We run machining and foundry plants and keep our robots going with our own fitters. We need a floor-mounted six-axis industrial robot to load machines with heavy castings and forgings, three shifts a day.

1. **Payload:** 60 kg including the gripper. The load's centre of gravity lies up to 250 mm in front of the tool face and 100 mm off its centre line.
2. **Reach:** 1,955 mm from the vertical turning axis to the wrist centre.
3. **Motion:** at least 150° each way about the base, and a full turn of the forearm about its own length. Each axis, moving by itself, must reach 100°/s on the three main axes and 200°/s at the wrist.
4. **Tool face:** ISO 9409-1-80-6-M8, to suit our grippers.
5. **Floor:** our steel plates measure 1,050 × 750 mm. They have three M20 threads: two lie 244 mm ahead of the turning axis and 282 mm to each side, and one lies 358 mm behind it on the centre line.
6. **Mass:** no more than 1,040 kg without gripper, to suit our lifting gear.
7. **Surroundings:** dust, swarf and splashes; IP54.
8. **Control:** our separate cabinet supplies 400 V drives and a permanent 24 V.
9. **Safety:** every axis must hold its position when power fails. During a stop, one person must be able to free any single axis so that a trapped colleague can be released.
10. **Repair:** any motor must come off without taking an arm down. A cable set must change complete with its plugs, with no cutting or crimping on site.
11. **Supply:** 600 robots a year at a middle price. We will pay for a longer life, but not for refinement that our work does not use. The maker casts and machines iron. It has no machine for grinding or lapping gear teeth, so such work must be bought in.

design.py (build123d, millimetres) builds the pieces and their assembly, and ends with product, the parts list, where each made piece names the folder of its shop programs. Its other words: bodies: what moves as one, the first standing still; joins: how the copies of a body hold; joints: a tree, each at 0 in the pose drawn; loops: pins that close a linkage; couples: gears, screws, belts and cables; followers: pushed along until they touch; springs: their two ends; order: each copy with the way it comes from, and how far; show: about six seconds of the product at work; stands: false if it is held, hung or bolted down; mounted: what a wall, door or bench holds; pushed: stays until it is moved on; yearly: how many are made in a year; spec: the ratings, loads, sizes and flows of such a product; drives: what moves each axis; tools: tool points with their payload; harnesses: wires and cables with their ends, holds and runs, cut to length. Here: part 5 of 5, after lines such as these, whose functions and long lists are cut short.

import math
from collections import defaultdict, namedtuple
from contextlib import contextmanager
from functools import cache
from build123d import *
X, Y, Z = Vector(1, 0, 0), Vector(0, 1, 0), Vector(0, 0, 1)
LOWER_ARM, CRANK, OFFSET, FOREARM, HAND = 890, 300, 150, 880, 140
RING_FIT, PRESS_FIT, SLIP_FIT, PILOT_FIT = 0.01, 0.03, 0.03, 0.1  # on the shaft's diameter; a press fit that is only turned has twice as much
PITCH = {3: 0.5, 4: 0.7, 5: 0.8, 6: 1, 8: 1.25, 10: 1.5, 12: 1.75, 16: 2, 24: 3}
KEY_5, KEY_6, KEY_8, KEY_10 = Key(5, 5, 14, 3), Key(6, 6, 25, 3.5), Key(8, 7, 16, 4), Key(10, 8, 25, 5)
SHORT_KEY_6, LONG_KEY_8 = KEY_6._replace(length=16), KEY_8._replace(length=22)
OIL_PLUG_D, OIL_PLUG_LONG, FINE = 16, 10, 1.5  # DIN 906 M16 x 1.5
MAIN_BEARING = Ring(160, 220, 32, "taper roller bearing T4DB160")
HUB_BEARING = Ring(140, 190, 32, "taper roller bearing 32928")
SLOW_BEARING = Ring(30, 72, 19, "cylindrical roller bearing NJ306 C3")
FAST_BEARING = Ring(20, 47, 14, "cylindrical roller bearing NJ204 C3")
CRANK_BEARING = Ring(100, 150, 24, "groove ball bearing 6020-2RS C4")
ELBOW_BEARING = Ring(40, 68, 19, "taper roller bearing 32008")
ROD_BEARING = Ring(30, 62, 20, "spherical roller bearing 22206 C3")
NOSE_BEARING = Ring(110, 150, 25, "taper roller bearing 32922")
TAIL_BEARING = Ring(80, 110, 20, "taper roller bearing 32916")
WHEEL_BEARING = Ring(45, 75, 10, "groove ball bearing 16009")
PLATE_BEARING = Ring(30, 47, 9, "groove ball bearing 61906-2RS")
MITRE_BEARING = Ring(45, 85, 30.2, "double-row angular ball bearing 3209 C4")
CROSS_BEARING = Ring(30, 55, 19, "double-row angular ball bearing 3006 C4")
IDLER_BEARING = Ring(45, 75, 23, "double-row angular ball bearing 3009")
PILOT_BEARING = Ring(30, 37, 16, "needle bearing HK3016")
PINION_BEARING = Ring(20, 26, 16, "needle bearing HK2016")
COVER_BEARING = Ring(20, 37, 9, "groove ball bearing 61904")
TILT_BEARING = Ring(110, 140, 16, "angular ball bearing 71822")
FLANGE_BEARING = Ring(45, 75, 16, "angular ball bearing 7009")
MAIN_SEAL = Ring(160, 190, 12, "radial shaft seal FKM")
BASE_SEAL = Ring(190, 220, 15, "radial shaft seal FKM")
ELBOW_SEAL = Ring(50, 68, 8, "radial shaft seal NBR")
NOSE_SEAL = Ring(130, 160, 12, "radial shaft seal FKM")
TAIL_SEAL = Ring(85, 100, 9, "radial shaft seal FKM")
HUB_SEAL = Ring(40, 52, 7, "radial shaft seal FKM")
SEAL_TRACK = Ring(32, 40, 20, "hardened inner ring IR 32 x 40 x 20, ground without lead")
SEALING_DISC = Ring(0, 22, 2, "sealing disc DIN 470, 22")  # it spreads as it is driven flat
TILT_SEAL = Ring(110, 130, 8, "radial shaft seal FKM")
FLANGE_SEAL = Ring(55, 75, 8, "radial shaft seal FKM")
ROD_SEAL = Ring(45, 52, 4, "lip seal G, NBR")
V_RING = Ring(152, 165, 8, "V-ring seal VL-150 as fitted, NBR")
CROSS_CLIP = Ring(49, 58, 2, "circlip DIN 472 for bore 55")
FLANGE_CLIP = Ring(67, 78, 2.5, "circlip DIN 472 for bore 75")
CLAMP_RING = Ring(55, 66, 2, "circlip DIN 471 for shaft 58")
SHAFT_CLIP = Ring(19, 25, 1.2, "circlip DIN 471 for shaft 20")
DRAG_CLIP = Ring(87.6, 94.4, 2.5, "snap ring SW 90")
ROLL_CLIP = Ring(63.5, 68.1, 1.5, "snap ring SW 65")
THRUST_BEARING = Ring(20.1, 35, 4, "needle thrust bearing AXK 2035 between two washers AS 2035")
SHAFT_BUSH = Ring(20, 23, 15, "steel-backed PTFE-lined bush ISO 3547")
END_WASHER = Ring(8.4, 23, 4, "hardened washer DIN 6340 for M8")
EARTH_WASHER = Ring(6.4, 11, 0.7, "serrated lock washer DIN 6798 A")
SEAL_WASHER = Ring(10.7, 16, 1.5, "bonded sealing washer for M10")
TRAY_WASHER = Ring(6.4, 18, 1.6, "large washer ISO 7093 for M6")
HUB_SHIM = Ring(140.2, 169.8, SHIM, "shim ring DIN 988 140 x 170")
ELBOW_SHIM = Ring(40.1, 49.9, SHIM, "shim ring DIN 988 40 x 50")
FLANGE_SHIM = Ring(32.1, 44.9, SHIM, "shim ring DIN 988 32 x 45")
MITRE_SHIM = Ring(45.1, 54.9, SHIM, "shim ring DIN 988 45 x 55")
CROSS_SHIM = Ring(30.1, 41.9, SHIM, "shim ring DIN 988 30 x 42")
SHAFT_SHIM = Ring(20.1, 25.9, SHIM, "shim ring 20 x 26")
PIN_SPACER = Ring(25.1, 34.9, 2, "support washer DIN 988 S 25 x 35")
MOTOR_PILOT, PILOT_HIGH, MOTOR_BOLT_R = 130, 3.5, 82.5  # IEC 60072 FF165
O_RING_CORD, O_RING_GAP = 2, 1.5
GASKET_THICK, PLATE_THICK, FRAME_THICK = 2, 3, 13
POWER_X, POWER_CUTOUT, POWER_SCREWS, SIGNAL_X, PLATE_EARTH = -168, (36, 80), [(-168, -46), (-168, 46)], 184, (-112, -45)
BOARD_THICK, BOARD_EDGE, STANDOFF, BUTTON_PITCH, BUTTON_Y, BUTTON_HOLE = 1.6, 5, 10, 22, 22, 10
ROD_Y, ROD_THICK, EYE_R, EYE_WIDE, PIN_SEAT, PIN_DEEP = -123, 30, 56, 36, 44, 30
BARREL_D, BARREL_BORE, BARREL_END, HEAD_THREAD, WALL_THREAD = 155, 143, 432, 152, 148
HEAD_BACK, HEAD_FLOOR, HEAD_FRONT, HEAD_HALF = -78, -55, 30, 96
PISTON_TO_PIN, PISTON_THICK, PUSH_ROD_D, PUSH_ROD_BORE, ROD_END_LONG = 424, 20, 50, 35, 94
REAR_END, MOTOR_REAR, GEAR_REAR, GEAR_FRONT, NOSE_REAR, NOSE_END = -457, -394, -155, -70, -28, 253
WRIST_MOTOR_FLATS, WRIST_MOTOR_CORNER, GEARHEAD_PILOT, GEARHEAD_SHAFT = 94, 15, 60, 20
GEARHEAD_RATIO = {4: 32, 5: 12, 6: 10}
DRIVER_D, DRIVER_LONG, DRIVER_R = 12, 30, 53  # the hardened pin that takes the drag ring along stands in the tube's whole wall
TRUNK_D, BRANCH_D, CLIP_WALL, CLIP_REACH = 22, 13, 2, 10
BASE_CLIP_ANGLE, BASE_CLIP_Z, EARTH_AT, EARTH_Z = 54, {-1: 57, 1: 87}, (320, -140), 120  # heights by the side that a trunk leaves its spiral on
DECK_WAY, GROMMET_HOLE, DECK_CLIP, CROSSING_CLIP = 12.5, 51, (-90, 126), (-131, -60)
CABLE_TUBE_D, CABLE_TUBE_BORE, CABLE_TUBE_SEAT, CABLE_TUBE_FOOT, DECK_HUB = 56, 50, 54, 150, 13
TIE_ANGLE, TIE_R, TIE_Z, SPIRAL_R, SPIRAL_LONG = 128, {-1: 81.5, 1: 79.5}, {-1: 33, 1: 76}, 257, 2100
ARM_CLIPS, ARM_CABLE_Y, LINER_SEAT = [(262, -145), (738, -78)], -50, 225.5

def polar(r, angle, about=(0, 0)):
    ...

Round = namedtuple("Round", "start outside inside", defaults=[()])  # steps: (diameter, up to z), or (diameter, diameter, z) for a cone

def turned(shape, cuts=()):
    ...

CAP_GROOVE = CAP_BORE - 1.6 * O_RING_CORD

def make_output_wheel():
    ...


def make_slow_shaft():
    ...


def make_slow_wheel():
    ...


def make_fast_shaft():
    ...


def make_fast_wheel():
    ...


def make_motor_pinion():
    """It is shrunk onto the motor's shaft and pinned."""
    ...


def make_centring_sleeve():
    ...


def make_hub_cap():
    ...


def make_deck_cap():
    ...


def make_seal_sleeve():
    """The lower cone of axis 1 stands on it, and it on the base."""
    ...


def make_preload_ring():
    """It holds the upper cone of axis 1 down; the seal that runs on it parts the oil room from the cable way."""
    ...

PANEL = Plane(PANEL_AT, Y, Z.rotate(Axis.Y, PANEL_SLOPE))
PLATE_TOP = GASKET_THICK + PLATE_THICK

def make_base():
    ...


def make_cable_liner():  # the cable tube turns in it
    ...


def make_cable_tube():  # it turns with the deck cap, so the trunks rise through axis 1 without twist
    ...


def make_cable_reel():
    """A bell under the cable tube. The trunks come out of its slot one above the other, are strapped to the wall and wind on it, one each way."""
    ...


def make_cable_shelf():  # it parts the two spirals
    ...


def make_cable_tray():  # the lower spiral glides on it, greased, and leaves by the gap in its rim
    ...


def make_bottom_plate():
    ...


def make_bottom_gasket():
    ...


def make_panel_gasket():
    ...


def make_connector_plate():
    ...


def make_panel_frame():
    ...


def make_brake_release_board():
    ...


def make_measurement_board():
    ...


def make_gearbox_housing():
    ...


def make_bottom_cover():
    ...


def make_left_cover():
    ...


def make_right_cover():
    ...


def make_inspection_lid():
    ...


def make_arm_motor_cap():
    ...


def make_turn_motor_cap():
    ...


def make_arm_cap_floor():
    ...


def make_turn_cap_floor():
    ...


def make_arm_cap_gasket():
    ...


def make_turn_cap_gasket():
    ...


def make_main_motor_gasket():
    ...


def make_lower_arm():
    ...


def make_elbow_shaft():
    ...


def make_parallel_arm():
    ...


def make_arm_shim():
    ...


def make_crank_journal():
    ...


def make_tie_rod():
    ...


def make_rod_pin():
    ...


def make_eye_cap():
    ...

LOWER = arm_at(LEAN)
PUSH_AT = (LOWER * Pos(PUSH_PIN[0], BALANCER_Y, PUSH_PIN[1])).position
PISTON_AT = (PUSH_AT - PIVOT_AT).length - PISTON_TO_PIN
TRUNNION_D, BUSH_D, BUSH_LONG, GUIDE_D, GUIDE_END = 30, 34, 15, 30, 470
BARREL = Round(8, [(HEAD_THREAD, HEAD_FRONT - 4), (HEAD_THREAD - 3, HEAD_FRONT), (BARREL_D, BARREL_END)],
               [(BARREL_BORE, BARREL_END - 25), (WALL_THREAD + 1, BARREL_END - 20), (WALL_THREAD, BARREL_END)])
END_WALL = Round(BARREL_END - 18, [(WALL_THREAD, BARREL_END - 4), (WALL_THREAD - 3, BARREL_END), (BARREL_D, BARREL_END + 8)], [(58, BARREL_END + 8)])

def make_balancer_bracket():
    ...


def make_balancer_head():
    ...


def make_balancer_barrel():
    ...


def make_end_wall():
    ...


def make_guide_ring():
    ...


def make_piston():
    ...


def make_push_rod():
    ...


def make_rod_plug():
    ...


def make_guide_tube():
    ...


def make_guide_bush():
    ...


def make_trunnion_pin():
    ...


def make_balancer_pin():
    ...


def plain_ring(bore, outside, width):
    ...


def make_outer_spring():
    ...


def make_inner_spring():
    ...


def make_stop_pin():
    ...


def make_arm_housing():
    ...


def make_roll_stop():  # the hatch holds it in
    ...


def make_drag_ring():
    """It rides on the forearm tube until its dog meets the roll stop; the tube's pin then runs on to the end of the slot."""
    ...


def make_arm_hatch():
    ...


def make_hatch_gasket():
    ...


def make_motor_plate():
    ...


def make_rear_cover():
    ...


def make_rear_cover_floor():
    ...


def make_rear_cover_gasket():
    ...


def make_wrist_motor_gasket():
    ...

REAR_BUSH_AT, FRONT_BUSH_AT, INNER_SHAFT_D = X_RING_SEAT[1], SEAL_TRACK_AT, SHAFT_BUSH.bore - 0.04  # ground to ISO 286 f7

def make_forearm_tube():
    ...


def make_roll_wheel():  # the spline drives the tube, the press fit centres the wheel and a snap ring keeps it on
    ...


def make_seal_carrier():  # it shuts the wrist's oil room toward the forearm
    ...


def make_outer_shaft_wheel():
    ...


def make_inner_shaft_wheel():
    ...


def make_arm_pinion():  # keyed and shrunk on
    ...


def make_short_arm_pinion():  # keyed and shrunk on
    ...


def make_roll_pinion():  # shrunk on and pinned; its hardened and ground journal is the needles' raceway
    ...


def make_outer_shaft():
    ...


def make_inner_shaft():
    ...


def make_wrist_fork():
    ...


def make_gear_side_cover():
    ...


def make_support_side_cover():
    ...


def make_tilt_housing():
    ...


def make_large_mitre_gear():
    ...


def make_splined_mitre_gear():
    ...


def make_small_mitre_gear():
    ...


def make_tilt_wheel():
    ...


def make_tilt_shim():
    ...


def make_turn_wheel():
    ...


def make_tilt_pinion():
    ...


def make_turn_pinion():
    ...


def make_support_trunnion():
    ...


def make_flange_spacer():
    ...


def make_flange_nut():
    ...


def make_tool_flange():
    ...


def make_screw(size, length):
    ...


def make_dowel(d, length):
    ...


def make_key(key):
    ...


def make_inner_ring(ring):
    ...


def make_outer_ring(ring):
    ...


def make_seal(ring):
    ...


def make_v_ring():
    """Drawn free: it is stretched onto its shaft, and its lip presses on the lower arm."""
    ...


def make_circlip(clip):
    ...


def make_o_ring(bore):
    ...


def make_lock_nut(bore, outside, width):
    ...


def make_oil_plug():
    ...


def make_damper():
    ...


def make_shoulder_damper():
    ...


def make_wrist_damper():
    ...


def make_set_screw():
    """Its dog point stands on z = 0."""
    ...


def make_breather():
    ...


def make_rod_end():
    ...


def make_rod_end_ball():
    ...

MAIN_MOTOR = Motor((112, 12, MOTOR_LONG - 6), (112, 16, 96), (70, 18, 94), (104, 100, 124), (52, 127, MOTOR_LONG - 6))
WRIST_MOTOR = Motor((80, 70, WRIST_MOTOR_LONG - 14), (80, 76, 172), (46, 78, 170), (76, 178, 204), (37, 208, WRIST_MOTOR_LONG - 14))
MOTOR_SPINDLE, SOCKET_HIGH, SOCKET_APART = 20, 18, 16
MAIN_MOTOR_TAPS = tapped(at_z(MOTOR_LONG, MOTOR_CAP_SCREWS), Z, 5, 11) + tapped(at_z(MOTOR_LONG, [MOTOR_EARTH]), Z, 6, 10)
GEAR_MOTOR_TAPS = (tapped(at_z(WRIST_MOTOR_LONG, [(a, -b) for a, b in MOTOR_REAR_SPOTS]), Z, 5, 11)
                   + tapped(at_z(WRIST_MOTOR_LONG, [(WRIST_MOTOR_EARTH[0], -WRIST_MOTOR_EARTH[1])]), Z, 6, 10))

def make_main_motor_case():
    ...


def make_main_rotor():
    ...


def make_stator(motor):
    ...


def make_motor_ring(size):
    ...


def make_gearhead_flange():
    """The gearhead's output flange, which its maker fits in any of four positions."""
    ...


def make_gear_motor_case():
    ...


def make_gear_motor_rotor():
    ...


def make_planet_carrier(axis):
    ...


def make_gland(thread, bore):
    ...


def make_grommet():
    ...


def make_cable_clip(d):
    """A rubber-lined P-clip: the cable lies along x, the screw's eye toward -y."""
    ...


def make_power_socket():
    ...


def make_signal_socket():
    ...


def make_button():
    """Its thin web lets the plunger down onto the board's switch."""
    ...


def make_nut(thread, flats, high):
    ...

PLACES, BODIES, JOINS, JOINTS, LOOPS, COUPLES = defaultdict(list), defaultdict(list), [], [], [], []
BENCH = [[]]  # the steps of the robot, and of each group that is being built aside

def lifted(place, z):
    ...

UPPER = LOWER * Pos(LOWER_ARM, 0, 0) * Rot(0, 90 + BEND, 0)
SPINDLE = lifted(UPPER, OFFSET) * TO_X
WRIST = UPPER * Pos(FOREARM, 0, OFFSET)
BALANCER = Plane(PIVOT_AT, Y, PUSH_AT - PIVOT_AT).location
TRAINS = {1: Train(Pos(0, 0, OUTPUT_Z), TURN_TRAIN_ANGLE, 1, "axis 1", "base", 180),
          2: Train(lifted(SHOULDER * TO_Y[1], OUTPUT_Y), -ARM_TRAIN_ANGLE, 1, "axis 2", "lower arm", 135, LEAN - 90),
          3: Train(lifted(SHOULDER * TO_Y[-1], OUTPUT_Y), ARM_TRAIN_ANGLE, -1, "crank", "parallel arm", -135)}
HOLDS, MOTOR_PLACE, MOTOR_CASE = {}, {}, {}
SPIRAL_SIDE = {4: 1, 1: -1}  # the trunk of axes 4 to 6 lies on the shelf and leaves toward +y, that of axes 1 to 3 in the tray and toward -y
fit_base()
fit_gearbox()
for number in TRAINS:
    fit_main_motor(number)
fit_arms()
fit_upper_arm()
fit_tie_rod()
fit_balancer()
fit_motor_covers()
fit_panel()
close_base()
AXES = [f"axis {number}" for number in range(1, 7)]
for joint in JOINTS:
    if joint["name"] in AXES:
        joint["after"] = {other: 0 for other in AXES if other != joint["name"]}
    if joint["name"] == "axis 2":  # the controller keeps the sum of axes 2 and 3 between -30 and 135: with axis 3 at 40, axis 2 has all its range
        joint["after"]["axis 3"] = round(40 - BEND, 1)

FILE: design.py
# ======== Wiring
# The drives, contactors and the two-channel stop circuit stand in the controller's cabinet. A stop takes RELEASE away at once and the phases
# when the brakes have closed; at a power cut the drives short the windings. A 33 V suppressor on each brake's coil lets it close fast.
#   400 V 3~   six servo drives      power socket   7.5 A (19 A peak) to each of motors 1 to 3, 2.8 A (6 A peak) to motors 4 to 6
#   RELEASE    24 V brake contactor  power socket   3.5 A through the brake release board's diodes to all six brakes
#   +24V       brake supply          power socket   through the board's 5 A fuse, its six buttons release one brake each
#   +24V       logic supply          signal socket  0.1 A for the measurement board, which answers on the RS-485 pair A, B
# Each motor has three sheathed cables: screened phases, the brake, insulated for 600 V too, and screened pairs for resolver and thermistor.
# The phases' screens end on the power socket's clamps. Each resolver cable's screen goes by its drain wire to pin 9 of its plugs,
# and from the measurement board through the standoffs to the earthed connector plate.
# Glands and grommets are split, so a harness goes in tested and with its plugs on.
# The trunks turn with axis 1 down to the cable reel. There each lies in a flat spiral of 2.2 turns, which 165 degrees only draw in or let out.
MAIN_BRAKE_AMPS, WRIST_BRAKE_AMPS, SHEATH_END = 0.75, 0.4, 15
LINK_NETS = ["+24V", "GND", "A", "B"]
CORE_COLOURS = ["white", "brown", "green", "yellow", "grey", "pink", "blue", "red", "black"]  # DIN 47100
PHASE_COLOURS = ["brown", "black", "grey", "green-yellow"]
PANEL_TOP = PANEL.offset(PLATE_TOP)


def resolver_nets(axis):
    bank = "MAIN" if axis in TRAINS else "WRIST"
    return [f"{winding}_{end}" for winding in (bank, f"SIN{axis}", f"COS{axis}") for end in "PN"] + [f"PTC{axis}", "GND", "SCREEN"]


def spot(place, *at):
    return (place * Pos(*at)).position


def contacts(socket, x, z, pitch, y=0):
    """A row of contacts on the back of a panel socket."""
    return {"on": socket, "by": "ferrule", "at": PANEL_TOP.from_local_coords((x, y, z)), "out": -PANEL.z_dir, "row": PANEL.y_dir, "pitch": pitch}


def cores(nets, colours, amps, first=0):
    return [[net, str(first + pin), str(pin), colour, amps * (net != "PE")] for pin, (net, colour) in enumerate(zip(nets, colours), 1)]


def motor_harness(name, axes, row, brake_plug, size, plug, amps, brake_amps, holds, runs):
    ends = {"power": contacts("Power socket-1", POWER_X + row, -22, 6),
            "brakes": {"board": "Brake release board-1", "ref": brake_plug, "keyed": "numbered sleeve"}}
    wires, cables = [], []
    for k, axis in enumerate(axes):
        rear, side = Plane(MOTOR_PLACE[axis]), PLUG_SIDE[axis]
        for end, by, y in (("motor", plug, SOCKET_APART), ("brake", "Micro-Fit 2x1", 0), ("resolver", "Micro-Fit 2x5", -SOCKET_APART)):
            ends[f"{end}{axis}"] = {"on": MOTOR_CASE[axis], "by": by, "at": rear.from_local_coords((10 * side, y, SOCKET_HIGH - 7)),
                                    "out": rear.x_dir * side, "row": rear.y_dir, "keyed": "length of its branch"}
        ends[f"input{axis}"] = {"board": "Measurement board-1", "ref": f"J{axis}", "keyed": "numbered sleeve"}
        if axis in TRAINS:
            way_in = HOLDS[f"cap {axis}"]
            ends[f"cores{axis}"] = {"by": "strip", "body": "frame", "at": way_in["at"] - way_in["along"] * SHEATH_END, "along": -way_in["along"]}
        count = 0
        for start, end, mm2, kind, leads in (
                ("power", f"motor{axis}", size, "screened robot cable 600 V", cores((f"U{axis}", f"V{axis}", f"W{axis}", "PE"), PHASE_COLOURS, amps, 4 * k)),
                ("brakes", f"brake{axis}", 0.34, "robot cable 600 V", cores((f"BRAKE{axis}", "GND"), ("red", "blue"), brake_amps, 2 * k)),
                (f"input{axis}", f"resolver{axis}", 0.14, "screened robot cable in twisted pairs, the ninth core its drain wire", cores(resolver_nets(axis), CORE_COLOURS, 0.05))):
            if axis in TRAINS:
                wires += [[net, f"cores{axis}.{count + int(pin)}", f"{end}.{pin}", f"{mm2} mm2 flex{' 600 V' * ('600 V' in kind)} {colour}", load]
                          for net, _, pin, colour, load in leads]
                end, leads = f"cores{axis}", [[net, first, str(count + int(pin)), *rest] for net, first, pin, *rest in leads]
                count += len(leads)
            cables.append({"kind": f"{len(leads)}x{mm2} {kind}", "from": start, "to": end, "cores": leads})
    return {"name": name, "after": "Trunnion pin-2", "ends": ends, "holds": {hold: HOLDS[hold] for hold in holds},
            "runs": runs, "wires": wires, "cables": cables}


def braided(*via):
    return {"via": via, "cover": "braid"}


def tails(hold, *via, **lengths):
    """The branches from a hold to the plugs."""
    return [[hold, length, *via, end] for end, length in lengths.items()]


def cap_tails(axis, *lengths):
    """The sheaths end just inside a main motor's cap, and the cores of each plug go on twisted."""
    return [[f"cap {axis}", SHEATH_END, f"cores{axis}"],
            *({"via": [f"cores{axis}", length, f"{end}{axis}"], "cover": "twisted"} for end, length in zip(("motor", "brake", "resolver"), lengths))]


def spiral(number, rise):
    """From the base's clip inward to the reel, then with the length rise in at its slot and up the cable tube."""
    side, sweep = SPIRAL_SIDE[number], 720 + TIE_ANGLE - BASE_CLIP_ANGLE
    coil = [(*polar(SPIRAL_R * (TIE_R[side] / SPIRAL_R) ** (k / 20), BASE_CLIP_ANGLE + sweep * k / 20), TIE_Z[side] - 5) for k in range(1, 20)]
    rising = [(x, y, TIE_Z[side] + share * (CABLE_TUBE_FOOT - TIE_Z[side])) for x, y, share in ((-68, 6, 0.03), (-38, -32, 0.25), (0, -DECK_WAY, 1.1), (0, -DECK_WAY, 2))]
    return [braided(f"base {number}", SPIRAL_LONG, *((x, side * y, z) for x, y, z in coil), f"reel {number}",
                    rise, *((x, side * y, z) for x, y, z in rising), f"hub {number}")]


PLUG_SIDE = {1: -1, 2: 1, 3: 1, 4: 1, 5: -1, 6: -1}  # toward the cable's way in
HARNESSES = [
    motor_harness("Axes 1 to 3", (1, 2, 3), -10, "J2", 1.5, "Mega-Fit 2x2", 7.5, MAIN_BRAKE_AMPS,
                  ("base 1", "reel 1", "hub 1", "deck", "crossing", "cheek 2", "cheek 3", "cap 1", "cap 2", "cap 3"), [
        *tails("base 1", power=380, brakes=410), *tails("base 1", (345, -70, 50), input1=470, input2=485, input3=500),  # with slack to tip the panel up for a change of its cell
        *spiral(1, 564),
        braided("hub 1", 280, (0, 60, 535), (-15, 125, 490), "deck"),
        braided("deck", 300, (-145, 135, 490), (-60, 164, 575), "cap 1"),
        braided("deck", 225, (-133, 145, 449), (-134, 190, 450), "cheek 2", 275, "cap 2"),
        braided("deck", 235, (-140, 60, 446), "crossing", 270, "cheek 3", 275, "cap 3"),
        *cap_tails(1, 60, 72, 82), *cap_tails(2, 95, 95, 98), *cap_tails(3, 95, 95, 98)]),
    motor_harness("Axes 4 to 6", (4, 5, 6), 0, "J3", 0.75, "Mini-Fit 2x2", 2.8, WRIST_BRAKE_AMPS, ("base 4", "reel 4", "hub 4", "foot", "head", "rear"), [
        *tails("base 4", (345, 70, 60), power=580, brakes=480), *tails("base 4", input4=375, input5=370, input6=365),
        *spiral(4, 520),
        braided("hub 4", 690, (10, -40, 600), spot(LOWER, -20, ARM_CABLE_Y, 30), "foot", 500, "head",
                610, spot(LOWER, 800, ARM_CABLE_Y, -45), spot(LOWER, LOWER_ARM - 30, ARM_CABLE_Y, -20), spot(UPPER, -200, -45, -30), "rear"),
        *tails("rear", motor5=215, brake5=180, resolver5=175), *tails("rear", spot(SPINDLE, -72, 10, MOTOR_REAR - 30), motor6=210, brake6=205, resolver6=215),
        *tails("rear", spot(SPINDLE, -72, 8, MOTOR_REAR - 42), spot(SPINDLE, 10, 15, MOTOR_REAR - 30), motor4=260, brake4=245, resolver4=275)]),
    {"name": "Earth", "after": "Base-1",
     "ends": {"power": contacts("Power socket-1", POWER_X + 10, -22, 6, 27),
              "stud": {"on": "Base-1", "by": "ring M6", "at": (*EARTH_AT, EARTH_Z), "out": X, "row": -Z}},
     "runs": [["power", 235, "stud"]], "wires": [["PE", "power.1", "stud.1", "2.5 mm2 flex green-yellow"]]},
    {"name": "Plate earth", "after": "Measurement board-1",
     "ends": {"power": contacts("Power socket-1", POWER_X + 10, -22, 6, -27),
              "stud": {"on": "Connector plate-1", "by": "ring M6", "at": PANEL_TOP.from_local_coords((*PLATE_EARTH, -PLATE_THICK)),
                       "out": -PANEL.x_dir, "row": -PANEL.z_dir}},
     "runs": [["power", 80, "stud"]], "wires": [["PE", "power.1", "stud.1", "2.5 mm2 flex green-yellow"]]},
    {"name": "Brake supply", "after": "Measurement board-1",
     "ends": {"power": contacts("Power socket-1", POWER_X + 10, -22, 6), "board": {"board": "Brake release board-1", "ref": "J1"}},
     "runs": [["power", 70, "board"]],
     "wires": [[net, f"power.{pin}", f"board.{pin}", f"0.75 mm2 flex {colour}", 3.5]
               for pin, (net, colour) in enumerate((("+24V", "red"), ("RELEASE", "orange"), ("GND", "blue")), 1)]},
    {"name": "Serial link", "after": "Measurement board-1",
     "ends": {"signal": contacts("Signal socket-1", SIGNAL_X, -14, 3) | {"by": "lead"}, "board": {"board": "Measurement board-1", "ref": "J7"}},
     "runs": [{"via": ["signal", 50, "board"], "cover": "twisted"}],
     "wires": [[net, f"signal.{pin}", f"board.{pin}", f"AWG24 flex {colour}", 0.1] for pin, (net, colour) in enumerate(zip(LINK_NETS, CORE_COLOURS), 1)]}]


# ======== Parts list
ORANGE = "#bd5a1e paint"
DUCTILE, GREY, LIGHT = "ductile iron", "cast iron", "aluminium A356"

GEAR_STEEL, TOUGH, C45, TUBING, SHEET = "case-hardening steel 16MnCr5", "alloy steel 42CrMo4", "steel C45", "structural steel S355", "steel DC01"
MADE = {
    (DUCTILE, ORANGE): ["Base", "Lower arm", "Tie rod", "Balancer bracket", "Balancer head", "Arm housing", "Forearm tube", "Wrist fork", "Tilt housing"],
    (GREY, ORANGE): ["Gearbox housing", "Bottom cover", "Left cover", "Right cover", "Parallel arm"],
    (LIGHT, ORANGE): ["Panel frame", "Inspection lid", "Arm motor cap", "Turn motor cap", "Rear cover", "Gear side cover", "Support side cover"],
    ("aluminium 6061-T6", ORANGE): ["Hub cap", "Deck cap", "Eye cap"],
    (SHEET, ORANGE): ["Bottom plate", "Connector plate", "Arm cap floor", "Turn cap floor", "Rear cover floor", "Arm hatch"],
    (GEAR_STEEL, "steel"): ["Output wheel", "Slow shaft", "Slow wheel", "Fast shaft", "Fast wheel", "Motor pinion", "Roll wheel", "Outer shaft wheel",
                            "Inner shaft wheel", "Arm pinion", "Large mitre gear", "Small mitre gear", "Tilt wheel", "Turn wheel", "Tilt pinion", "Turn pinion",
                            "Short arm pinion", "Roll pinion", "Splined mitre gear", "Seal sleeve", "Preload ring"],
    (TOUGH, "steel"): ["Rod pin", "Balancer pin", "Inner shaft", "Support trunnion", "Crank journal", "Flange nut", "Outer shaft", "Roll stop"],
    (TOUGH, ORANGE): ["Elbow shaft", "Trunnion pin", "Tool flange", "Stop pin"],
    (C45, "steel"): ["Centring sleeve", "Piston", "Rod plug", "Flange spacer", "Seal carrier"],
    (C45, ORANGE): ["End wall", "Motor plate"],
    (SHEET, "steel"): ["Tilt shim", "Arm shim"],
    (TUBING, "steel"): ["Guide tube", "Drag ring"],
    (TUBING, "chrome"): ["Push rod"],
    (TUBING, "zinc steel"): ["Cable tube"],
    (SHEET, "zinc steel"): ["Cable shelf"],
    (TUBING, ORANGE): ["Balancer barrel"],
    ("spring steel", "blackened steel"): ["Outer spring", "Inner spring"],
    ("phosphor bronze", "bronze"): ["Guide bush"],
    ("acetal (POM)", "black plastic"): ["Guide ring", "Cable liner"],
    ("HDPE", "black plastic"): ["Cable reel", "Cable tray"],
    ("rubber NBR", "black rubber"): ["Panel gasket", "Hatch gasket", "Bottom gasket", "Arm cap gasket", "Turn cap gasket", "Main motor gasket",
                                     "Rear cover gasket", "Wrist motor gasket"],
    ("FR4", "green plastic"): ["Brake release board", "Measurement board"],
}
BEARINGS = {"Main bearing": MAIN_BEARING, "Hub bearing": HUB_BEARING, "Slow bearing": SLOW_BEARING, "Fast bearing": FAST_BEARING,
            "Crank bearing": CRANK_BEARING, "Elbow bearing": ELBOW_BEARING, "Rod bearing": ROD_BEARING, "Nose bearing": NOSE_BEARING,
            "Tail bearing": TAIL_BEARING, "Wheel bearing": WHEEL_BEARING, "Plate bearing": PLATE_BEARING, "Mitre bearing": MITRE_BEARING,
            "Cross bearing": CROSS_BEARING, "Idler bearing": IDLER_BEARING, "Pilot bearing": PILOT_BEARING, "Tilt bearing": TILT_BEARING,
            "Cover bearing": COVER_BEARING, "Flange bearing": FLANGE_BEARING, "Pinion bearing": PINION_BEARING}
SEALS = {"Main seal": MAIN_SEAL, "Base seal": BASE_SEAL, "Elbow seal": ELBOW_SEAL, "Nose seal": NOSE_SEAL, "Tilt seal": TILT_SEAL, "Flange seal": FLANGE_SEAL,
         "Rod seal": ROD_SEAL, "V-ring": V_RING, "Tail seal": TAIL_SEAL, "Hub seal": HUB_SEAL}
WASHERS = {"Hub shim": HUB_SHIM, "Elbow shim": ELBOW_SHIM, "Flange shim": FLANGE_SHIM, "Sealing washer": SEAL_WASHER, "Mitre shim": MITRE_SHIM,
           "Cross shim": CROSS_SHIM, "Shaft shim": SHAFT_SHIM, "Pin spacer": PIN_SPACER, "Thrust bearing": THRUST_BEARING,
           "Seal track": SEAL_TRACK, "Sealing disc": SEALING_DISC, "Tray washer": TRAY_WASHER, "End washer": END_WASHER}
CIRCLIPS = {"Cross circlip": CROSS_CLIP, "Flange circlip": FLANGE_CLIP, "Clamp ring": CLAMP_RING, "Drag snap ring": DRAG_CLIP, "Roll snap ring": ROLL_CLIP}


def thread(male, d, pitch, z0, z1):
    return [{"male": male, "d": d, "pitch": pitch, "from": [0, 0, z0], "to": [0, 0, z1]}]


def bought(name, material="steel", finish="steel", **more):
    return {"bought": name, "material": material, "finish": finish, **more}


def sized(ring):
    return f"{ring.name}, {ring.bore} x {ring.outside} x {ring.width}"


def motor_parts(unit, name, taps, **grams):
    threads = [{"male": False, "d": c.d, "pitch": c.pitch, "from": list(p), "to": list(p - c.way * c.depth)} for c in taps for p in c.points]
    looks = {"case": ("aluminium", ORANGE), "flange": ("aluminium", ORANGE), "stator": ("steel", "copper"),
             "brake": ("steel", "blackened steel"), "resolver": ("steel", "brass")}
    return {f"{unit} {part.replace('_', ' ')}": bought(name, *looks.get(part, ()), grams=mass, **({"threads": threads} if part == "case" else {}))
            for part, mass in grams.items()}


GEAR_MOTOR = "AC servo motor 400 V 1.2 kW 3.6 N m 2.8 A, 4500 rpm at most, with 24 V brake, resolver and planetary gearbox {}:1 with lug flange"
PIECES = {
    **{name: {"folder": name.lower().replace(" ", "_"), "material": material, "finish": finish}
       for (material, finish), names in MADE.items() for name in names},
    **{f"{name} {part} ring": bought(sized(ring)) for name, ring in BEARINGS.items() for part in ("inner", "outer")},
    **{name: bought(sized(ring), "rubber " + ring.name[-3:], "black rubber") for name, ring in SEALS.items()},
    **{name: bought(ring.name, "spring steel", "blackened steel", flexible=True) for name, ring in CIRCLIPS.items()},
    **{name: bought(ring.name) for name, ring in WASHERS.items()},
    **{name: {"bought": name.replace("Screw", "ISO4762"), "finish": "blackened steel"} for name in PLACES if name.startswith("Screw")},
    **{name: {"bought": name.replace("Dowel", "ISO2338")} for name in PLACES if name.startswith("Dowel")},
    "Dowel 12x30": bought(f"hardened dowel pin like ISO 8734 A {DRIVER_D} x {DRIVER_LONG}, {PRESS_FIT} oversize", "bearing steel 100Cr6"),
    **{f"Key {k.width}x{k.length}": bought(f"parallel key DIN 6885 A {k.width} x {k.height} x {k.length}, quenched and tempered", TOUGH)
       for k in (KEY_5, KEY_6, SHORT_KEY_6, KEY_8, LONG_KEY_8, KEY_10)},
    **motor_parts("Main motor", "AC servo motor 400 V 3.8 kW 12 N m 7.5 A, 4500 rpm at most, with 24 V brake and resolver",
                  MAIN_MOTOR_TAPS, case=4200, stator=3400, rotor=2900, brake=1500, resolver=200),
    **motor_parts("Roll motor", GEAR_MOTOR.format(GEARHEAD_RATIO[4]), GEAR_MOTOR_TAPS,
                  case=2900, stator=2200, rotor=1400, brake=800, resolver=100, planet_carrier=1400, flange=340),
    **motor_parts("Tilt motor", GEAR_MOTOR.format(GEARHEAD_RATIO[5]), GEAR_MOTOR_TAPS,
                  case=2900, stator=2200, rotor=1400, brake=800, resolver=100, planet_carrier=1400, flange=340),
    **motor_parts("Wrist motor", GEAR_MOTOR.format(GEARHEAD_RATIO[6]), GEAR_MOTOR_TAPS,
                  case=2900, stator=2200, rotor=1400, brake=800, resolver=100, short_planet_carrier=1150, flange=340),
    **{f"Cable gland M{d}": bought(f"split cable gland M{d} x 1.5, IP66, with a slit insert that seals each of {count} cables", "brass", "nickel",
                                   threads=thread(True, d, FINE, 0, -9)) for d, count in ((25, 3), (32, 9))},
    **{f"Gland nut M{d}": bought(f"gland lock nut M{d} x 1.5", "brass", "nickel", threads=thread(False, d, FINE, 0, 3.5)) for d in (16, 25, 32)},
    "Shaft circlip": bought(SHAFT_CLIP.name, "spring steel", "blackened steel"),
    "Lock nut KM6": bought("lock nut KM6, M30 x 1.5", threads=thread(False, 30, FINE, 0, 7)),
    "Lock nut KM16": bought("lock nut KM16, M80 x 2", threads=thread(False, 80, 2, 0, 15)),
    "Oil plug": bought("screw plug DIN 906 M16 x 1.5", threads=thread(True, OIL_PLUG_D, FINE, 0, -OIL_PLUG_LONG)),
    "Cap O-ring": bought("O-ring 142 x 2 NBR", "rubber NBR", "black rubber"),
    "Motor O-ring": bought("O-ring 126 x 2 NBR", "rubber NBR", "black rubber"),
    "Gearhead O-ring": bought("O-ring 56 x 2 NBR", "rubber NBR", "black rubber"),
    "Shaft X-ring": bought("rotary X-ring 20 x 2 FKM", "rubber FKM", "black rubber"),
    "Damper": bought("buffer block 38 x 30 x 23, polyurethane on a steel plate", finish="black rubber", grams=90),
    "Rod end": bought("rod end GAR 25, M24 x 2", threads=thread(True, 24, 2, -41, -ROD_END_LONG)),
    "Rod end ball": bought("rod end GAR 25, M24 x 2"),
    "Trunnion bush": bought("steel-backed PTFE-lined bush ISO 3547 30 x 34 x 15, 60 MPa rocking"),
    "Shaft bush": bought(sized(SHAFT_BUSH)),
    "End screw with thread lock": {"bought": "ISO4762 M8x16", "finish": "blackened steel"},
    "Shoulder damper": bought("buffer block 70 x 48 x 36, polyurethane on a steel plate", finish="black rubber", grams=250),
    "Wrist damper": bought("stop buffer 20 x 8 with stud M6, polyurethane on steel", finish="black rubber", grams=9, threads=thread(True, 6, 1, 0, -10)),
    "Breather": bought("breather plug M16 x 1.5 with membrane, IP66", "brass", "nickel", threads=thread(True, OIL_PLUG_D, FINE, 0, -OIL_PLUG_LONG)),
    "Set screw": bought("set screw with dog point ISO 4028 M8 x 16", finish="blackened steel", threads=thread(True, 8, PITCH[8], 16, 4)),
    "Grommet": bought("split strain-relief grommet, IP65, that seals each of 18 cables", "rubber NBR", "black rubber"),
    "Trunk clip": bought(f"rubber-lined P-clip DIN 3016, {TRUNK_D} mm", finish="zinc steel"),
    "Branch clip": bought(f"rubber-lined P-clip DIN 3016, {BRANCH_D} mm", finish="zinc steel"),
    "Power socket": bought("modular heavy-duty panel connector, crimp contacts: 12 of 690 V 40 A, 12 of 500 V 16 A, 3 of 10 A apart for 24 V, PE; screen clamps",
                           "PC", "grey plastic", grams=180),
    "Signal socket": bought("M12 panel socket, 4 pins, M16 x 1.5", "brass", "nickel", threads=thread(True, 16, FINE, 0, -14)),
    "Button": bought("sealing push-button cap with plunger", "silicone", "black rubber"),
    "Earth lock washer": bought(sized(EARTH_WASHER), "spring steel", "zinc steel"),
    "Standoff": {"bought": f"STANDOFF M3x{STANDOFF}"},
    "Earth stud": {"bought": "STUD M6x12"},
    "Tray stud": {"bought": "STUD M6x12"},
    "Nut M3": {"bought": "ISO4032 M3"},
    "Nut M5": {"bought": "ISO4032 M5"},
    "Nut M6": {"bought": "ISO4032 M6"},
    "Rod lock nut": {"bought": "ISO4035 M24x2"},
}
for piece, planned in {  # where two made pieces screw together
        "Balancer head": thread(False, HEAD_THREAD, 2, HEAD_FRONT, 7), "End wall": thread(True, WALL_THREAD, 2, END_WALL.start, BARREL_END - 4),
        "Balancer barrel": thread(True, HEAD_THREAD, 2, BARREL.start, HEAD_FRONT - 4) + thread(False, WALL_THREAD, 2, BARREL_END, BARREL_END - 20)}.items():
    PIECES[piece]["threads"] = planned


def copies(piece, shape):
    return [place * shape for place in PLACES[piece]]


if __name__ == "__main__":
    assembly = Compound(children=[
        *copies("Base", make_base()),  # Base
        *copies("Lower arm", make_lower_arm()),  # Lower arm
        *copies("Tie rod", make_tie_rod()),  # Tie rod
        *copies("Balancer bracket", make_balancer_bracket()),  # Balancer bracket
        *copies("Balancer head", make_balancer_head()),  # Balancer head
        *copies("Arm housing", make_arm_housing()),  # Arm housing
        *copies("Forearm tube", make_forearm_tube()),  # Forearm tube
        *copies("Wrist fork", make_wrist_fork()),  # Wrist fork
        *copies("Tilt housing", make_tilt_housing()),  # Tilt housing
        *copies("Gearbox housing", make_gearbox_housing()),  # Gearbox housing
        *copies("Bottom cover", make_bottom_cover()),  # Bottom cover
        *copies("Left cover", make_left_cover()),  # Left cover
        *copies("Right cover", make_right_cover()),  # Right cover
        *copies("Parallel arm", make_parallel_arm()),  # Parallel arm
        *copies("Panel frame", make_panel_frame()),  # Panel frame
        *copies("Inspection lid", make_inspection_lid()),  # Inspection lid
        *copies("Arm motor cap", make_arm_motor_cap()),  # Arm motor cap
        *copies("Turn motor cap", make_turn_motor_cap()),  # Turn motor cap
        *copies("Rear cover", make_rear_cover()),  # Rear cover
        *copies("Gear side cover", make_gear_side_cover()),  # Gear side cover
        *copies("Support side cover", make_support_side_cover()),  # Support side cover
        *copies("Hub cap", make_hub_cap()),  # Hub cap
        *copies("Deck cap", make_deck_cap()),  # Deck cap
        *copies("Eye cap", make_eye_cap()),  # Eye cap
        *copies("Bottom plate", make_bottom_plate()),  # Bottom plate
        *copies("Connector plate", make_connector_plate()),  # Connector plate
        *copies("Arm cap floor", make_arm_cap_floor()),  # Arm cap floor
        *copies("Turn cap floor", make_turn_cap_floor()),  # Turn cap floor
        *copies("Rear cover floor", make_rear_cover_floor()),  # Rear cover floor
        *copies("Arm hatch", make_arm_hatch()),  # Arm hatch
        *copies("Output wheel", make_output_wheel()),  # Output wheel
        *copies("Slow shaft", make_slow_shaft()),  # Slow shaft
        *copies("Slow wheel", make_slow_wheel()),  # Slow wheel
        *copies("Fast shaft", make_fast_shaft()),  # Fast shaft
        *copies("Fast wheel", make_fast_wheel()),  # Fast wheel
        *copies("Motor pinion", make_motor_pinion()),  # Motor pinion
        *copies("Roll wheel", make_roll_wheel()),  # Roll wheel
        *copies("Outer shaft wheel", make_outer_shaft_wheel()),  # Outer shaft wheel
        *copies("Inner shaft wheel", make_inner_shaft_wheel()),  # Inner shaft wheel
        *copies("Arm pinion", make_arm_pinion()),  # Arm pinion
        *copies("Short arm pinion", make_short_arm_pinion()),  # Short arm pinion
        *copies("Large mitre gear", make_large_mitre_gear()),  # Large mitre gear
        *copies("Small mitre gear", make_small_mitre_gear()),  # Small mitre gear
        *copies("Tilt wheel", make_tilt_wheel()),  # Tilt wheel
        *copies("Turn wheel", make_turn_wheel()),  # Turn wheel
        *copies("Tilt pinion", make_tilt_pinion()),  # Tilt pinion
        *copies("Turn pinion", make_turn_pinion()),  # Turn pinion
        *copies("Roll pinion", make_roll_pinion()),  # Roll pinion
        *copies("Rod pin", make_rod_pin()),  # Rod pin
        *copies("Balancer pin", make_balancer_pin()),  # Balancer pin
        *copies("Inner shaft", make_inner_shaft()),  # Inner shaft
        *copies("Support trunnion", make_support_trunnion()),  # Support trunnion
        *copies("Crank journal", make_crank_journal()),  # Crank journal
        *copies("Flange nut", make_flange_nut()),  # Flange nut
        *copies("Elbow shaft", make_elbow_shaft()),  # Elbow shaft
        *copies("Trunnion pin", make_trunnion_pin()),  # Trunnion pin
        *copies("Tool flange", make_tool_flange()),  # Tool flange
        *copies("Stop pin", make_stop_pin()),  # Stop pin
        *copies("Centring sleeve", make_centring_sleeve()),  # Centring sleeve
        *copies("Piston", make_piston()),  # Piston
        *copies("Rod plug", make_rod_plug()),  # Rod plug
        *copies("Flange spacer", make_flange_spacer()),  # Flange spacer
        *copies("End wall", make_end_wall()),  # End wall
        *copies("Motor plate", make_motor_plate()),  # Motor plate
        *copies("Tilt shim", make_tilt_shim()),  # Tilt shim
        *copies("Guide tube", make_guide_tube()),  # Guide tube
        *copies("Outer shaft", make_outer_shaft()),  # Outer shaft
        *copies("Push rod", make_push_rod()),  # Push rod
        *copies("Balancer barrel", make_balancer_barrel()),  # Balancer barrel
        *copies("Outer spring", make_outer_spring()),  # Outer spring
        *copies("Inner spring", make_inner_spring()),  # Inner spring
        *copies("Guide bush", make_guide_bush()),  # Guide bush
        *copies("Guide ring", make_guide_ring()),  # Guide ring
        *copies("Cable liner", make_cable_liner()),  # Cable liner
        *copies("Cable tube", make_cable_tube()),  # Cable tube
        *copies("Cable reel", make_cable_reel()),  # Cable reel
        *copies("Cable tray", make_cable_tray()),  # Cable tray
        *copies("Cable shelf", make_cable_shelf()),  # Cable shelf
        *copies("Seal carrier", make_seal_carrier()),  # Seal carrier
        *copies("Panel gasket", make_panel_gasket()),  # Panel gasket
        *copies("Hatch gasket", make_hatch_gasket()),  # Hatch gasket
        *copies("Bottom gasket", make_bottom_gasket()),  # Bottom gasket
        *copies("Arm cap gasket", make_arm_cap_gasket()),  # Arm cap gasket
        *copies("Turn cap gasket", make_turn_cap_gasket()),  # Turn cap gasket
        *copies("Main motor gasket", make_main_motor_gasket()),  # Main motor gasket
        *copies("Rear cover gasket", make_rear_cover_gasket()),  # Rear cover gasket
        *copies("Wrist motor gasket", make_wrist_motor_gasket()),  # Wrist motor gasket
        *copies("Splined mitre gear", make_splined_mitre_gear()),  # Splined mitre gear
        *copies("Seal sleeve", make_seal_sleeve()),  # Seal sleeve
        *copies("Preload ring", make_preload_ring()),  # Preload ring
        *copies("Roll stop", make_roll_stop()),  # Roll stop
        *copies("Drag ring", make_drag_ring()),  # Drag ring
        *copies("Arm shim", make_arm_shim()),  # Arm shim
        *copies("Brake release board", make_brake_release_board()),  # Brake release board
        *copies("Measurement board", make_measurement_board()),  # Measurement board
        *copies("Main bearing inner ring", make_inner_ring(MAIN_BEARING)),  # Main bearing inner ring
        *copies("Main bearing outer ring", make_outer_ring(MAIN_BEARING)),  # Main bearing outer ring
        *copies("Hub bearing inner ring", make_inner_ring(HUB_BEARING)),  # Hub bearing inner ring
        *copies("Hub bearing outer ring", make_outer_ring(HUB_BEARING)),  # Hub bearing outer ring
        *copies("Slow bearing inner ring", make_inner_ring(SLOW_BEARING)),  # Slow bearing inner ring
        *copies("Slow bearing outer ring", make_outer_ring(SLOW_BEARING)),  # Slow bearing outer ring
        *copies("Fast bearing inner ring", make_inner_ring(FAST_BEARING)),  # Fast bearing inner ring
        *copies("Fast bearing outer ring", make_outer_ring(FAST_BEARING)),  # Fast bearing outer ring
        *copies("Crank bearing inner ring", make_inner_ring(CRANK_BEARING)),  # Crank bearing inner ring
        *copies("Crank bearing outer ring", make_outer_ring(CRANK_BEARING)),  # Crank bearing outer ring
        *copies("Elbow bearing inner ring", make_inner_ring(ELBOW_BEARING)),  # Elbow bearing inner ring
        *copies("Elbow bearing outer ring", make_outer_ring(ELBOW_BEARING)),  # Elbow bearing outer ring
        *copies("Rod bearing inner ring", make_inner_ring(ROD_BEARING)),  # Rod bearing inner ring
        *copies("Rod bearing outer ring", make_outer_ring(ROD_BEARING)),  # Rod bearing outer ring
        *copies("Nose bearing inner ring", make_inner_ring(NOSE_BEARING)),  # Nose bearing inner ring
        *copies("Nose bearing outer ring", make_outer_ring(NOSE_BEARING)),  # Nose bearing outer ring
        *copies("Tail bearing inner ring", make_inner_ring(TAIL_BEARING)),  # Tail bearing inner ring
        *copies("Tail bearing outer ring", make_outer_ring(TAIL_BEARING)),  # Tail bearing outer ring
        *copies("Wheel bearing inner ring", make_inner_ring(WHEEL_BEARING)),  # Wheel bearing inner ring
        *copies("Wheel bearing outer ring", make_outer_ring(WHEEL_BEARING)),  # Wheel bearing outer ring
        *copies("Plate bearing inner ring", make_inner_ring(PLATE_BEARING)),  # Plate bearing inner ring
        *copies("Plate bearing outer ring", make_outer_ring(PLATE_BEARING)),  # Plate bearing outer ring
        *copies("Mitre bearing inner ring", make_inner_ring(MITRE_BEARING)),  # Mitre bearing inner ring
        *copies("Mitre bearing outer ring", make_outer_ring(MITRE_BEARING)),  # Mitre bearing outer ring
        *copies("Cross bearing inner ring", make_inner_ring(CROSS_BEARING)),  # Cross bearing inner ring
        *copies("Cross bearing outer ring", make_outer_ring(CROSS_BEARING)),  # Cross bearing outer ring
        *copies("Idler bearing inner ring", make_inner_ring(IDLER_BEARING)),  # Idler bearing inner ring
        *copies("Idler bearing outer ring", make_outer_ring(IDLER_BEARING)),  # Idler bearing outer ring
        *copies("Pilot bearing inner ring", make_inner_ring(PILOT_BEARING)),  # Pilot bearing inner ring
        *copies("Pilot bearing outer ring", make_outer_ring(PILOT_BEARING)),  # Pilot bearing outer ring
        *copies("Tilt bearing inner ring", make_inner_ring(TILT_BEARING)),  # Tilt bearing inner ring
        *copies("Tilt bearing outer ring", make_outer_ring(TILT_BEARING)),  # Tilt bearing outer ring
        *copies("Cover bearing inner ring", make_inner_ring(COVER_BEARING)),  # Cover bearing inner ring
        *copies("Cover bearing outer ring", make_outer_ring(COVER_BEARING)),  # Cover bearing outer ring
        *copies("Flange bearing inner ring", make_inner_ring(FLANGE_BEARING)),  # Flange bearing inner ring
        *copies("Flange bearing outer ring", make_outer_ring(FLANGE_BEARING)),  # Flange bearing outer ring
        *copies("Pinion bearing inner ring", make_inner_ring(PINION_BEARING)),  # Pinion bearing inner ring
        *copies("Pinion bearing outer ring", make_outer_ring(PINION_BEARING)),  # Pinion bearing outer ring
        *copies("Main seal", make_seal(MAIN_SEAL)),  # Main seal
        *copies("Base seal", make_seal(BASE_SEAL)),  # Base seal
        *copies("Elbow seal", make_seal(ELBOW_SEAL)),  # Elbow seal
        *copies("Nose seal", make_seal(NOSE_SEAL)),  # Nose seal
        *copies("Tail seal", make_seal(TAIL_SEAL)),  # Tail seal
        *copies("Hub seal", make_seal(HUB_SEAL)),  # Hub seal
        *copies("Seal track", turned(Round(0, [SEAL_TRACK[1:3]], [(SEAL_TRACK.bore, SEAL_TRACK.width)]))),  # Seal track
        *copies("Sealing disc", make_dowel(SEALING_DISC.outside + 2 * PRESS_FIT, SEALING_DISC.width)),  # Sealing disc
        *copies("Tilt seal", make_seal(TILT_SEAL)),  # Tilt seal
        *copies("Flange seal", make_seal(FLANGE_SEAL)),  # Flange seal
        *copies("Rod seal", make_seal(ROD_SEAL)),  # Rod seal
        *copies("V-ring", make_v_ring()),  # V-ring
        *copies("Cross circlip", make_circlip(CROSS_CLIP)),  # Cross circlip
        *copies("Flange circlip", make_circlip(FLANGE_CLIP)),  # Flange circlip
        *copies("Clamp ring", make_circlip(CLAMP_RING)),  # Clamp ring
        *copies("Shaft circlip", make_circlip(SHAFT_CLIP)),  # Shaft circlip
        *copies("Drag snap ring", make_circlip(DRAG_CLIP)),  # Drag snap ring
        *copies("Roll snap ring", make_circlip(ROLL_CLIP)),  # Roll snap ring
        *copies("Hub shim", plain_ring(*HUB_SHIM[:3])),  # Hub shim
        *copies("Elbow shim", plain_ring(*ELBOW_SHIM[:3])),  # Elbow shim
        *copies("Flange shim", plain_ring(*FLANGE_SHIM[:3])),  # Flange shim
        *copies("Sealing washer", plain_ring(*SEAL_WASHER[:3])),  # Sealing washer
        *copies("Mitre shim", plain_ring(*MITRE_SHIM[:3])),  # Mitre shim
        *copies("Cross shim", plain_ring(*CROSS_SHIM[:3])),  # Cross shim
        *copies("Shaft shim", plain_ring(*SHAFT_SHIM[:3])),  # Shaft shim
        *copies("Pin spacer", plain_ring(*PIN_SPACER[:3])),  # Pin spacer
        *copies("Thrust bearing", plain_ring(*THRUST_BEARING[:3])),  # Thrust bearing
        *copies("Screw M6x10", make_screw(6, 10)),  # Screw M6x10
        *copies("Screw M12x35", make_screw(12, 35)),  # Screw M12x35
        *copies("Screw M10x30", make_screw(10, 30)),  # Screw M10x30
        *copies("Screw M6x25", make_screw(6, 25)),  # Screw M6x25
        *copies("Screw M8x45", make_screw(8, 45)),  # Screw M8x45
        *copies("Screw M16x90", make_screw(16, 90)),  # Screw M16x90
        *copies("Screw M16x220", make_screw(16, 220)),  # Screw M16x220
        *copies("Screw M16x240", make_screw(16, 240)),  # Screw M16x240
        *copies("Screw M5x8", make_screw(5, 8)),  # Screw M5x8
        *copies("Screw M5x10", make_screw(5, 10)),  # Screw M5x10
        *copies("Set screw", make_set_screw()),  # Set screw
        *copies("Screw M5x12", make_screw(5, 12)),  # Screw M5x12
        *copies("Screw M6x12", make_screw(6, 12)),  # Screw M6x12
        *copies("Screw M6x16", make_screw(6, 16)),  # Screw M6x16
        *copies("Screw M8x20", make_screw(8, 20)),  # Screw M8x20
        *copies("Screw M10x80", make_screw(10, 80)),  # Screw M10x80
        *copies("Screw M5x40", make_screw(5, 40)),  # Screw M5x40
        *copies("Screw M5x25", make_screw(5, 25)),  # Screw M5x25
        *copies("Screw M5x30", make_screw(5, 30)),  # Screw M5x30
        *copies("Screw M12x50", make_screw(12, 50)),  # Screw M12x50
        *copies("Screw M5x60", make_screw(5, 60)),  # Screw M5x60
        *copies("Screw M3x12", make_screw(3, 12)),  # Screw M3x12
        *copies("Screw M3x6", make_screw(3, 6)),  # Screw M3x6
        *copies("Screw M6x20", make_screw(6, 20)),  # Screw M6x20
        *copies("Dowel 10x24", make_dowel(10, 24)),  # Dowel 10x24
        *copies("Dowel 12x30", make_dowel(DRIVER_D + PRESS_FIT, DRIVER_LONG)),  # Dowel 12x30
        *copies("Dowel 6x40", make_dowel(6, 40)),  # Dowel 6x40
        *copies("Dowel 6x16", make_dowel(6, 16)),  # Dowel 6x16
        *copies("Dowel 6x20", make_dowel(6, 20)),  # Dowel 6x20
        *copies("Dowel 6x32", make_dowel(6, 32)),  # Dowel 6x32
        *copies("Key 5x14", make_key(KEY_5)),  # Key 5x14
        *copies("Key 6x25", make_key(KEY_6)),  # Key 6x25
        *copies("Key 6x16", make_key(SHORT_KEY_6)),  # Key 6x16
        *copies("Key 8x16", make_key(KEY_8)),  # Key 8x16
        *copies("Key 8x22", make_key(LONG_KEY_8)),  # Key 8x22
        *copies("Key 10x25", make_key(KEY_10)),  # Key 10x25
        *copies("Main motor case", make_main_motor_case()),  # Main motor case
        *copies("Main motor stator", make_stator(MAIN_MOTOR)),  # Main motor stator
        *copies("Main motor rotor", make_main_rotor()),  # Main motor rotor
        *copies("Main motor brake", make_motor_ring(MAIN_MOTOR.brake)),  # Main motor brake
        *copies("Main motor resolver", make_motor_ring(MAIN_MOTOR.resolver)),  # Main motor resolver
        *copies("Roll motor case", make_gear_motor_case()),  # Roll motor case
        *copies("Roll motor flange", make_gearhead_flange()),  # Roll motor flange
        *copies("Roll motor stator", make_stator(WRIST_MOTOR)),  # Roll motor stator
        *copies("Roll motor rotor", make_gear_motor_rotor()),  # Roll motor rotor
        *copies("Roll motor brake", make_motor_ring(WRIST_MOTOR.brake)),  # Roll motor brake
        *copies("Roll motor resolver", make_motor_ring(WRIST_MOTOR.resolver)),  # Roll motor resolver
        *copies("Roll motor planet carrier", make_planet_carrier(4)),  # Roll motor planet carrier
        *copies("Tilt motor case", make_gear_motor_case()),  # Tilt motor case
        *copies("Tilt motor flange", make_gearhead_flange()),  # Tilt motor flange
        *copies("Tilt motor stator", make_stator(WRIST_MOTOR)),  # Tilt motor stator
        *copies("Tilt motor rotor", make_gear_motor_rotor()),  # Tilt motor rotor
        *copies("Tilt motor brake", make_motor_ring(WRIST_MOTOR.brake)),  # Tilt motor brake
        *copies("Tilt motor resolver", make_motor_ring(WRIST_MOTOR.resolver)),  # Tilt motor resolver
        *copies("Tilt motor planet carrier", make_planet_carrier(5)),  # Tilt motor planet carrier
        *copies("Wrist motor case", make_gear_motor_case()),  # Wrist motor case
        *copies("Wrist motor flange", make_gearhead_flange()),  # Wrist motor flange
        *copies("Wrist motor stator", make_stator(WRIST_MOTOR)),  # Wrist motor stator
        *copies("Wrist motor rotor", make_gear_motor_rotor()),  # Wrist motor rotor
        *copies("Wrist motor brake", make_motor_ring(WRIST_MOTOR.brake)),  # Wrist motor brake
        *copies("Wrist motor resolver", make_motor_ring(WRIST_MOTOR.resolver)),  # Wrist motor resolver
        *copies("Wrist motor short planet carrier", make_planet_carrier(6)),  # Wrist motor short planet carrier
        *copies("Cable gland M25", make_gland(25, BRANCH_D)),  # Cable gland M25
        *copies("Cable gland M32", make_gland(32, TRUNK_D)),  # Cable gland M32
        *copies("Gland nut M16", make_nut(16, 20, 3.5)),  # Gland nut M16
        *copies("Gland nut M25", make_nut(25, 29, 3.5)),  # Gland nut M25
        *copies("Gland nut M32", make_nut(32, 36, 3.5)),  # Gland nut M32
        *copies("Lock nut KM6", make_lock_nut(30, 45, 7)),  # Lock nut KM6
        *copies("Lock nut KM16", make_lock_nut(80, 105, 15)),  # Lock nut KM16
        *copies("Oil plug", make_oil_plug()),  # Oil plug
        *copies("Cap O-ring", make_o_ring(CAP_GROOVE)),  # Cap O-ring
        *copies("Motor O-ring", make_o_ring(MOTOR_PILOT - 2 * O_RING_CORD)),  # Motor O-ring
        *copies("Gearhead O-ring", make_o_ring(GEARHEAD_PILOT - 2 * O_RING_CORD)),  # Gearhead O-ring
        *copies("Shaft X-ring", make_o_ring(INNER_SHAFT_D)),  # Shaft X-ring
        *copies("Damper", make_damper()),  # Damper
        *copies("Shoulder damper", make_shoulder_damper()),  # Shoulder damper
        *copies("Wrist damper", make_wrist_damper()),  # Wrist damper
        *copies("Breather", make_breather()),  # Breather
        *copies("Rod end", make_rod_end()),  # Rod end
        *copies("Rod end ball", make_rod_end_ball()),  # Rod end ball
        *copies("Trunnion bush", plain_ring(TRUNNION_D, BUSH_D + 0.05, BUSH_LONG)),  # Trunnion bush
        *copies("Shaft bush", plain_ring(SHAFT_BUSH.bore, SHAFT_BUSH.outside + 0.05, SHAFT_BUSH.width)),  # Shaft bush
        *copies("End washer", plain_ring(*END_WASHER[:3])),  # End washer
        *copies("End screw with thread lock", make_screw(8, 16)),  # End screw with thread lock
        *copies("Grommet", make_grommet()),  # Grommet
        *copies("Trunk clip", make_cable_clip(TRUNK_D)),  # Trunk clip
        *copies("Branch clip", make_cable_clip(BRANCH_D)),  # Branch clip
        *copies("Power socket", make_power_socket()),  # Power socket
        *copies("Signal socket", make_signal_socket()),  # Signal socket
        *copies("Button", make_button()),  # Button
        *copies("Earth lock washer", plain_ring(*EARTH_WASHER[:3])),  # Earth lock washer
        *copies("Standoff", plain_ring(3, 4.2, STANDOFF)),  # Standoff
        *copies("Earth stud", make_dowel(6, 12)),  # Earth stud
        *copies("Tray stud", make_dowel(6, 12)),  # Tray stud
        *copies("Tray washer", plain_ring(*TRAY_WASHER[:3])),  # Tray washer
        *copies("Nut M3", make_nut(3, 5.5, 2.4)),  # Nut M3
        *copies("Nut M5", make_nut(5, 8, 4.7)),  # Nut M5
        *copies("Nut M6", make_nut(6, 10, 5.2)),  # Nut M6
        *copies("Rod lock nut", make_nut(24, 36, 12)),  # Rod lock nut
    ])

product = {
    "name": "Six-axis industrial robot with parallel link, 60 kg",
    "yearly": 600,
    "pieces": PIECES,
    "bodies": BODIES,
    "joins": JOINS,
    "joints": sorted(JOINTS, key=lambda j: j["name"] if j["name"] in AXES else "other"),
    "loops": [{"between": ["tie rod", "upper arm"], "at": (UPPER * Pos(-CRANK, ROD_Y)).position, "axis": Y},
              {"between": ["piston", "lower arm"], "at": PUSH_AT, "axis": Y}, *LOOPS],
    "couples": COUPLES,
    "followers": [{"joint": "drag ring", "between": ["Drag ring-1", "Roll stop-1"], "pushed": True}],
    "springs": [{"copy": name, "from": ["cylinder", lifted(BALANCER, HEAD_FLOOR).position], "to": ["piston", lifted(BALANCER, PISTON_AT).position]}
                for name in ("Outer spring-1", "Inner spring-1")],
    # Main motors 12 N m (30 peak) x 156; wrist motors 3.6 N m (8 peak) x 101, 102 and 71; nine tenths of it reach the joint.
    # The controller holds the wrist's peaks, and all of axis 6, down to what their gears bear.
    # Motor 6 turns with axis 4 as well as with axis 5
    # Just past the controller's ranges, axis 1 meets its stop pin, axes 2, 3 and 5 their dampers, and axis 4 the roll stop.
    "drives": [
        {"joint": "axis 1", "by": ["Main motor stator-1", "Main motor rotor-1"], "rated": 1680, "peak": 4200, "speed": 150, "brake": True},
        {"joint": "axis 2", "by": ["Main motor stator-2", "Main motor rotor-2"], "rated": 1680, "peak": 4200, "speed": 120, "brake": True},
        {"joint": "axis 3", "by": ["Main motor stator-3", "Main motor rotor-3"], "rated": 1680, "peak": 4200, "speed": 120, "brake": True, "with": "axis 2"},
        {"joint": "axis 4", "by": ["Roll motor stator-1", "Roll motor rotor-1"], "rated": 300, "peak": 600, "speed": 225, "brake": True},
        {"joint": "axis 5", "by": ["Tilt motor stator-1", "Tilt motor rotor-1"], "rated": 330, "peak": 560, "speed": 225, "brake": True, "with": "axis 4"},
        {"joint": "axis 6", "by": ["Wrist motor stator-1", "Wrist motor rotor-1"], "rated": 100, "peak": 220, "speed": 330, "brake": True, "with": "axis 5"}],
    "tools": [{"on": "Tool flange-1", "at": (WRIST * Pos(HAND, 0)).position, "payload_kg": 60}],
    "harnesses": HARNESSES,
    "order": BENCH[0],
    "show": [{"move": dict(zip(AXES, pose)), "seconds": seconds} for *pose, seconds in (
        (0, -50, -25, 0, 75, 0, 1.2), (-75, -25, -55, 0, -10, 0, 1.2), (-75, -25, -55, 180, -60, 270, 1.3),
        (95, -65, -10, -30, 75, -140, 1.8), (0, 0, 0, 0, 0, 0, 1.3))],
    "stands": False,
    "mounted": ["Base-1"],
    "spec": {"grams": 1040000, "ip": 54, "mates": [["Tool flange-1", "PCD 80"]]},
}
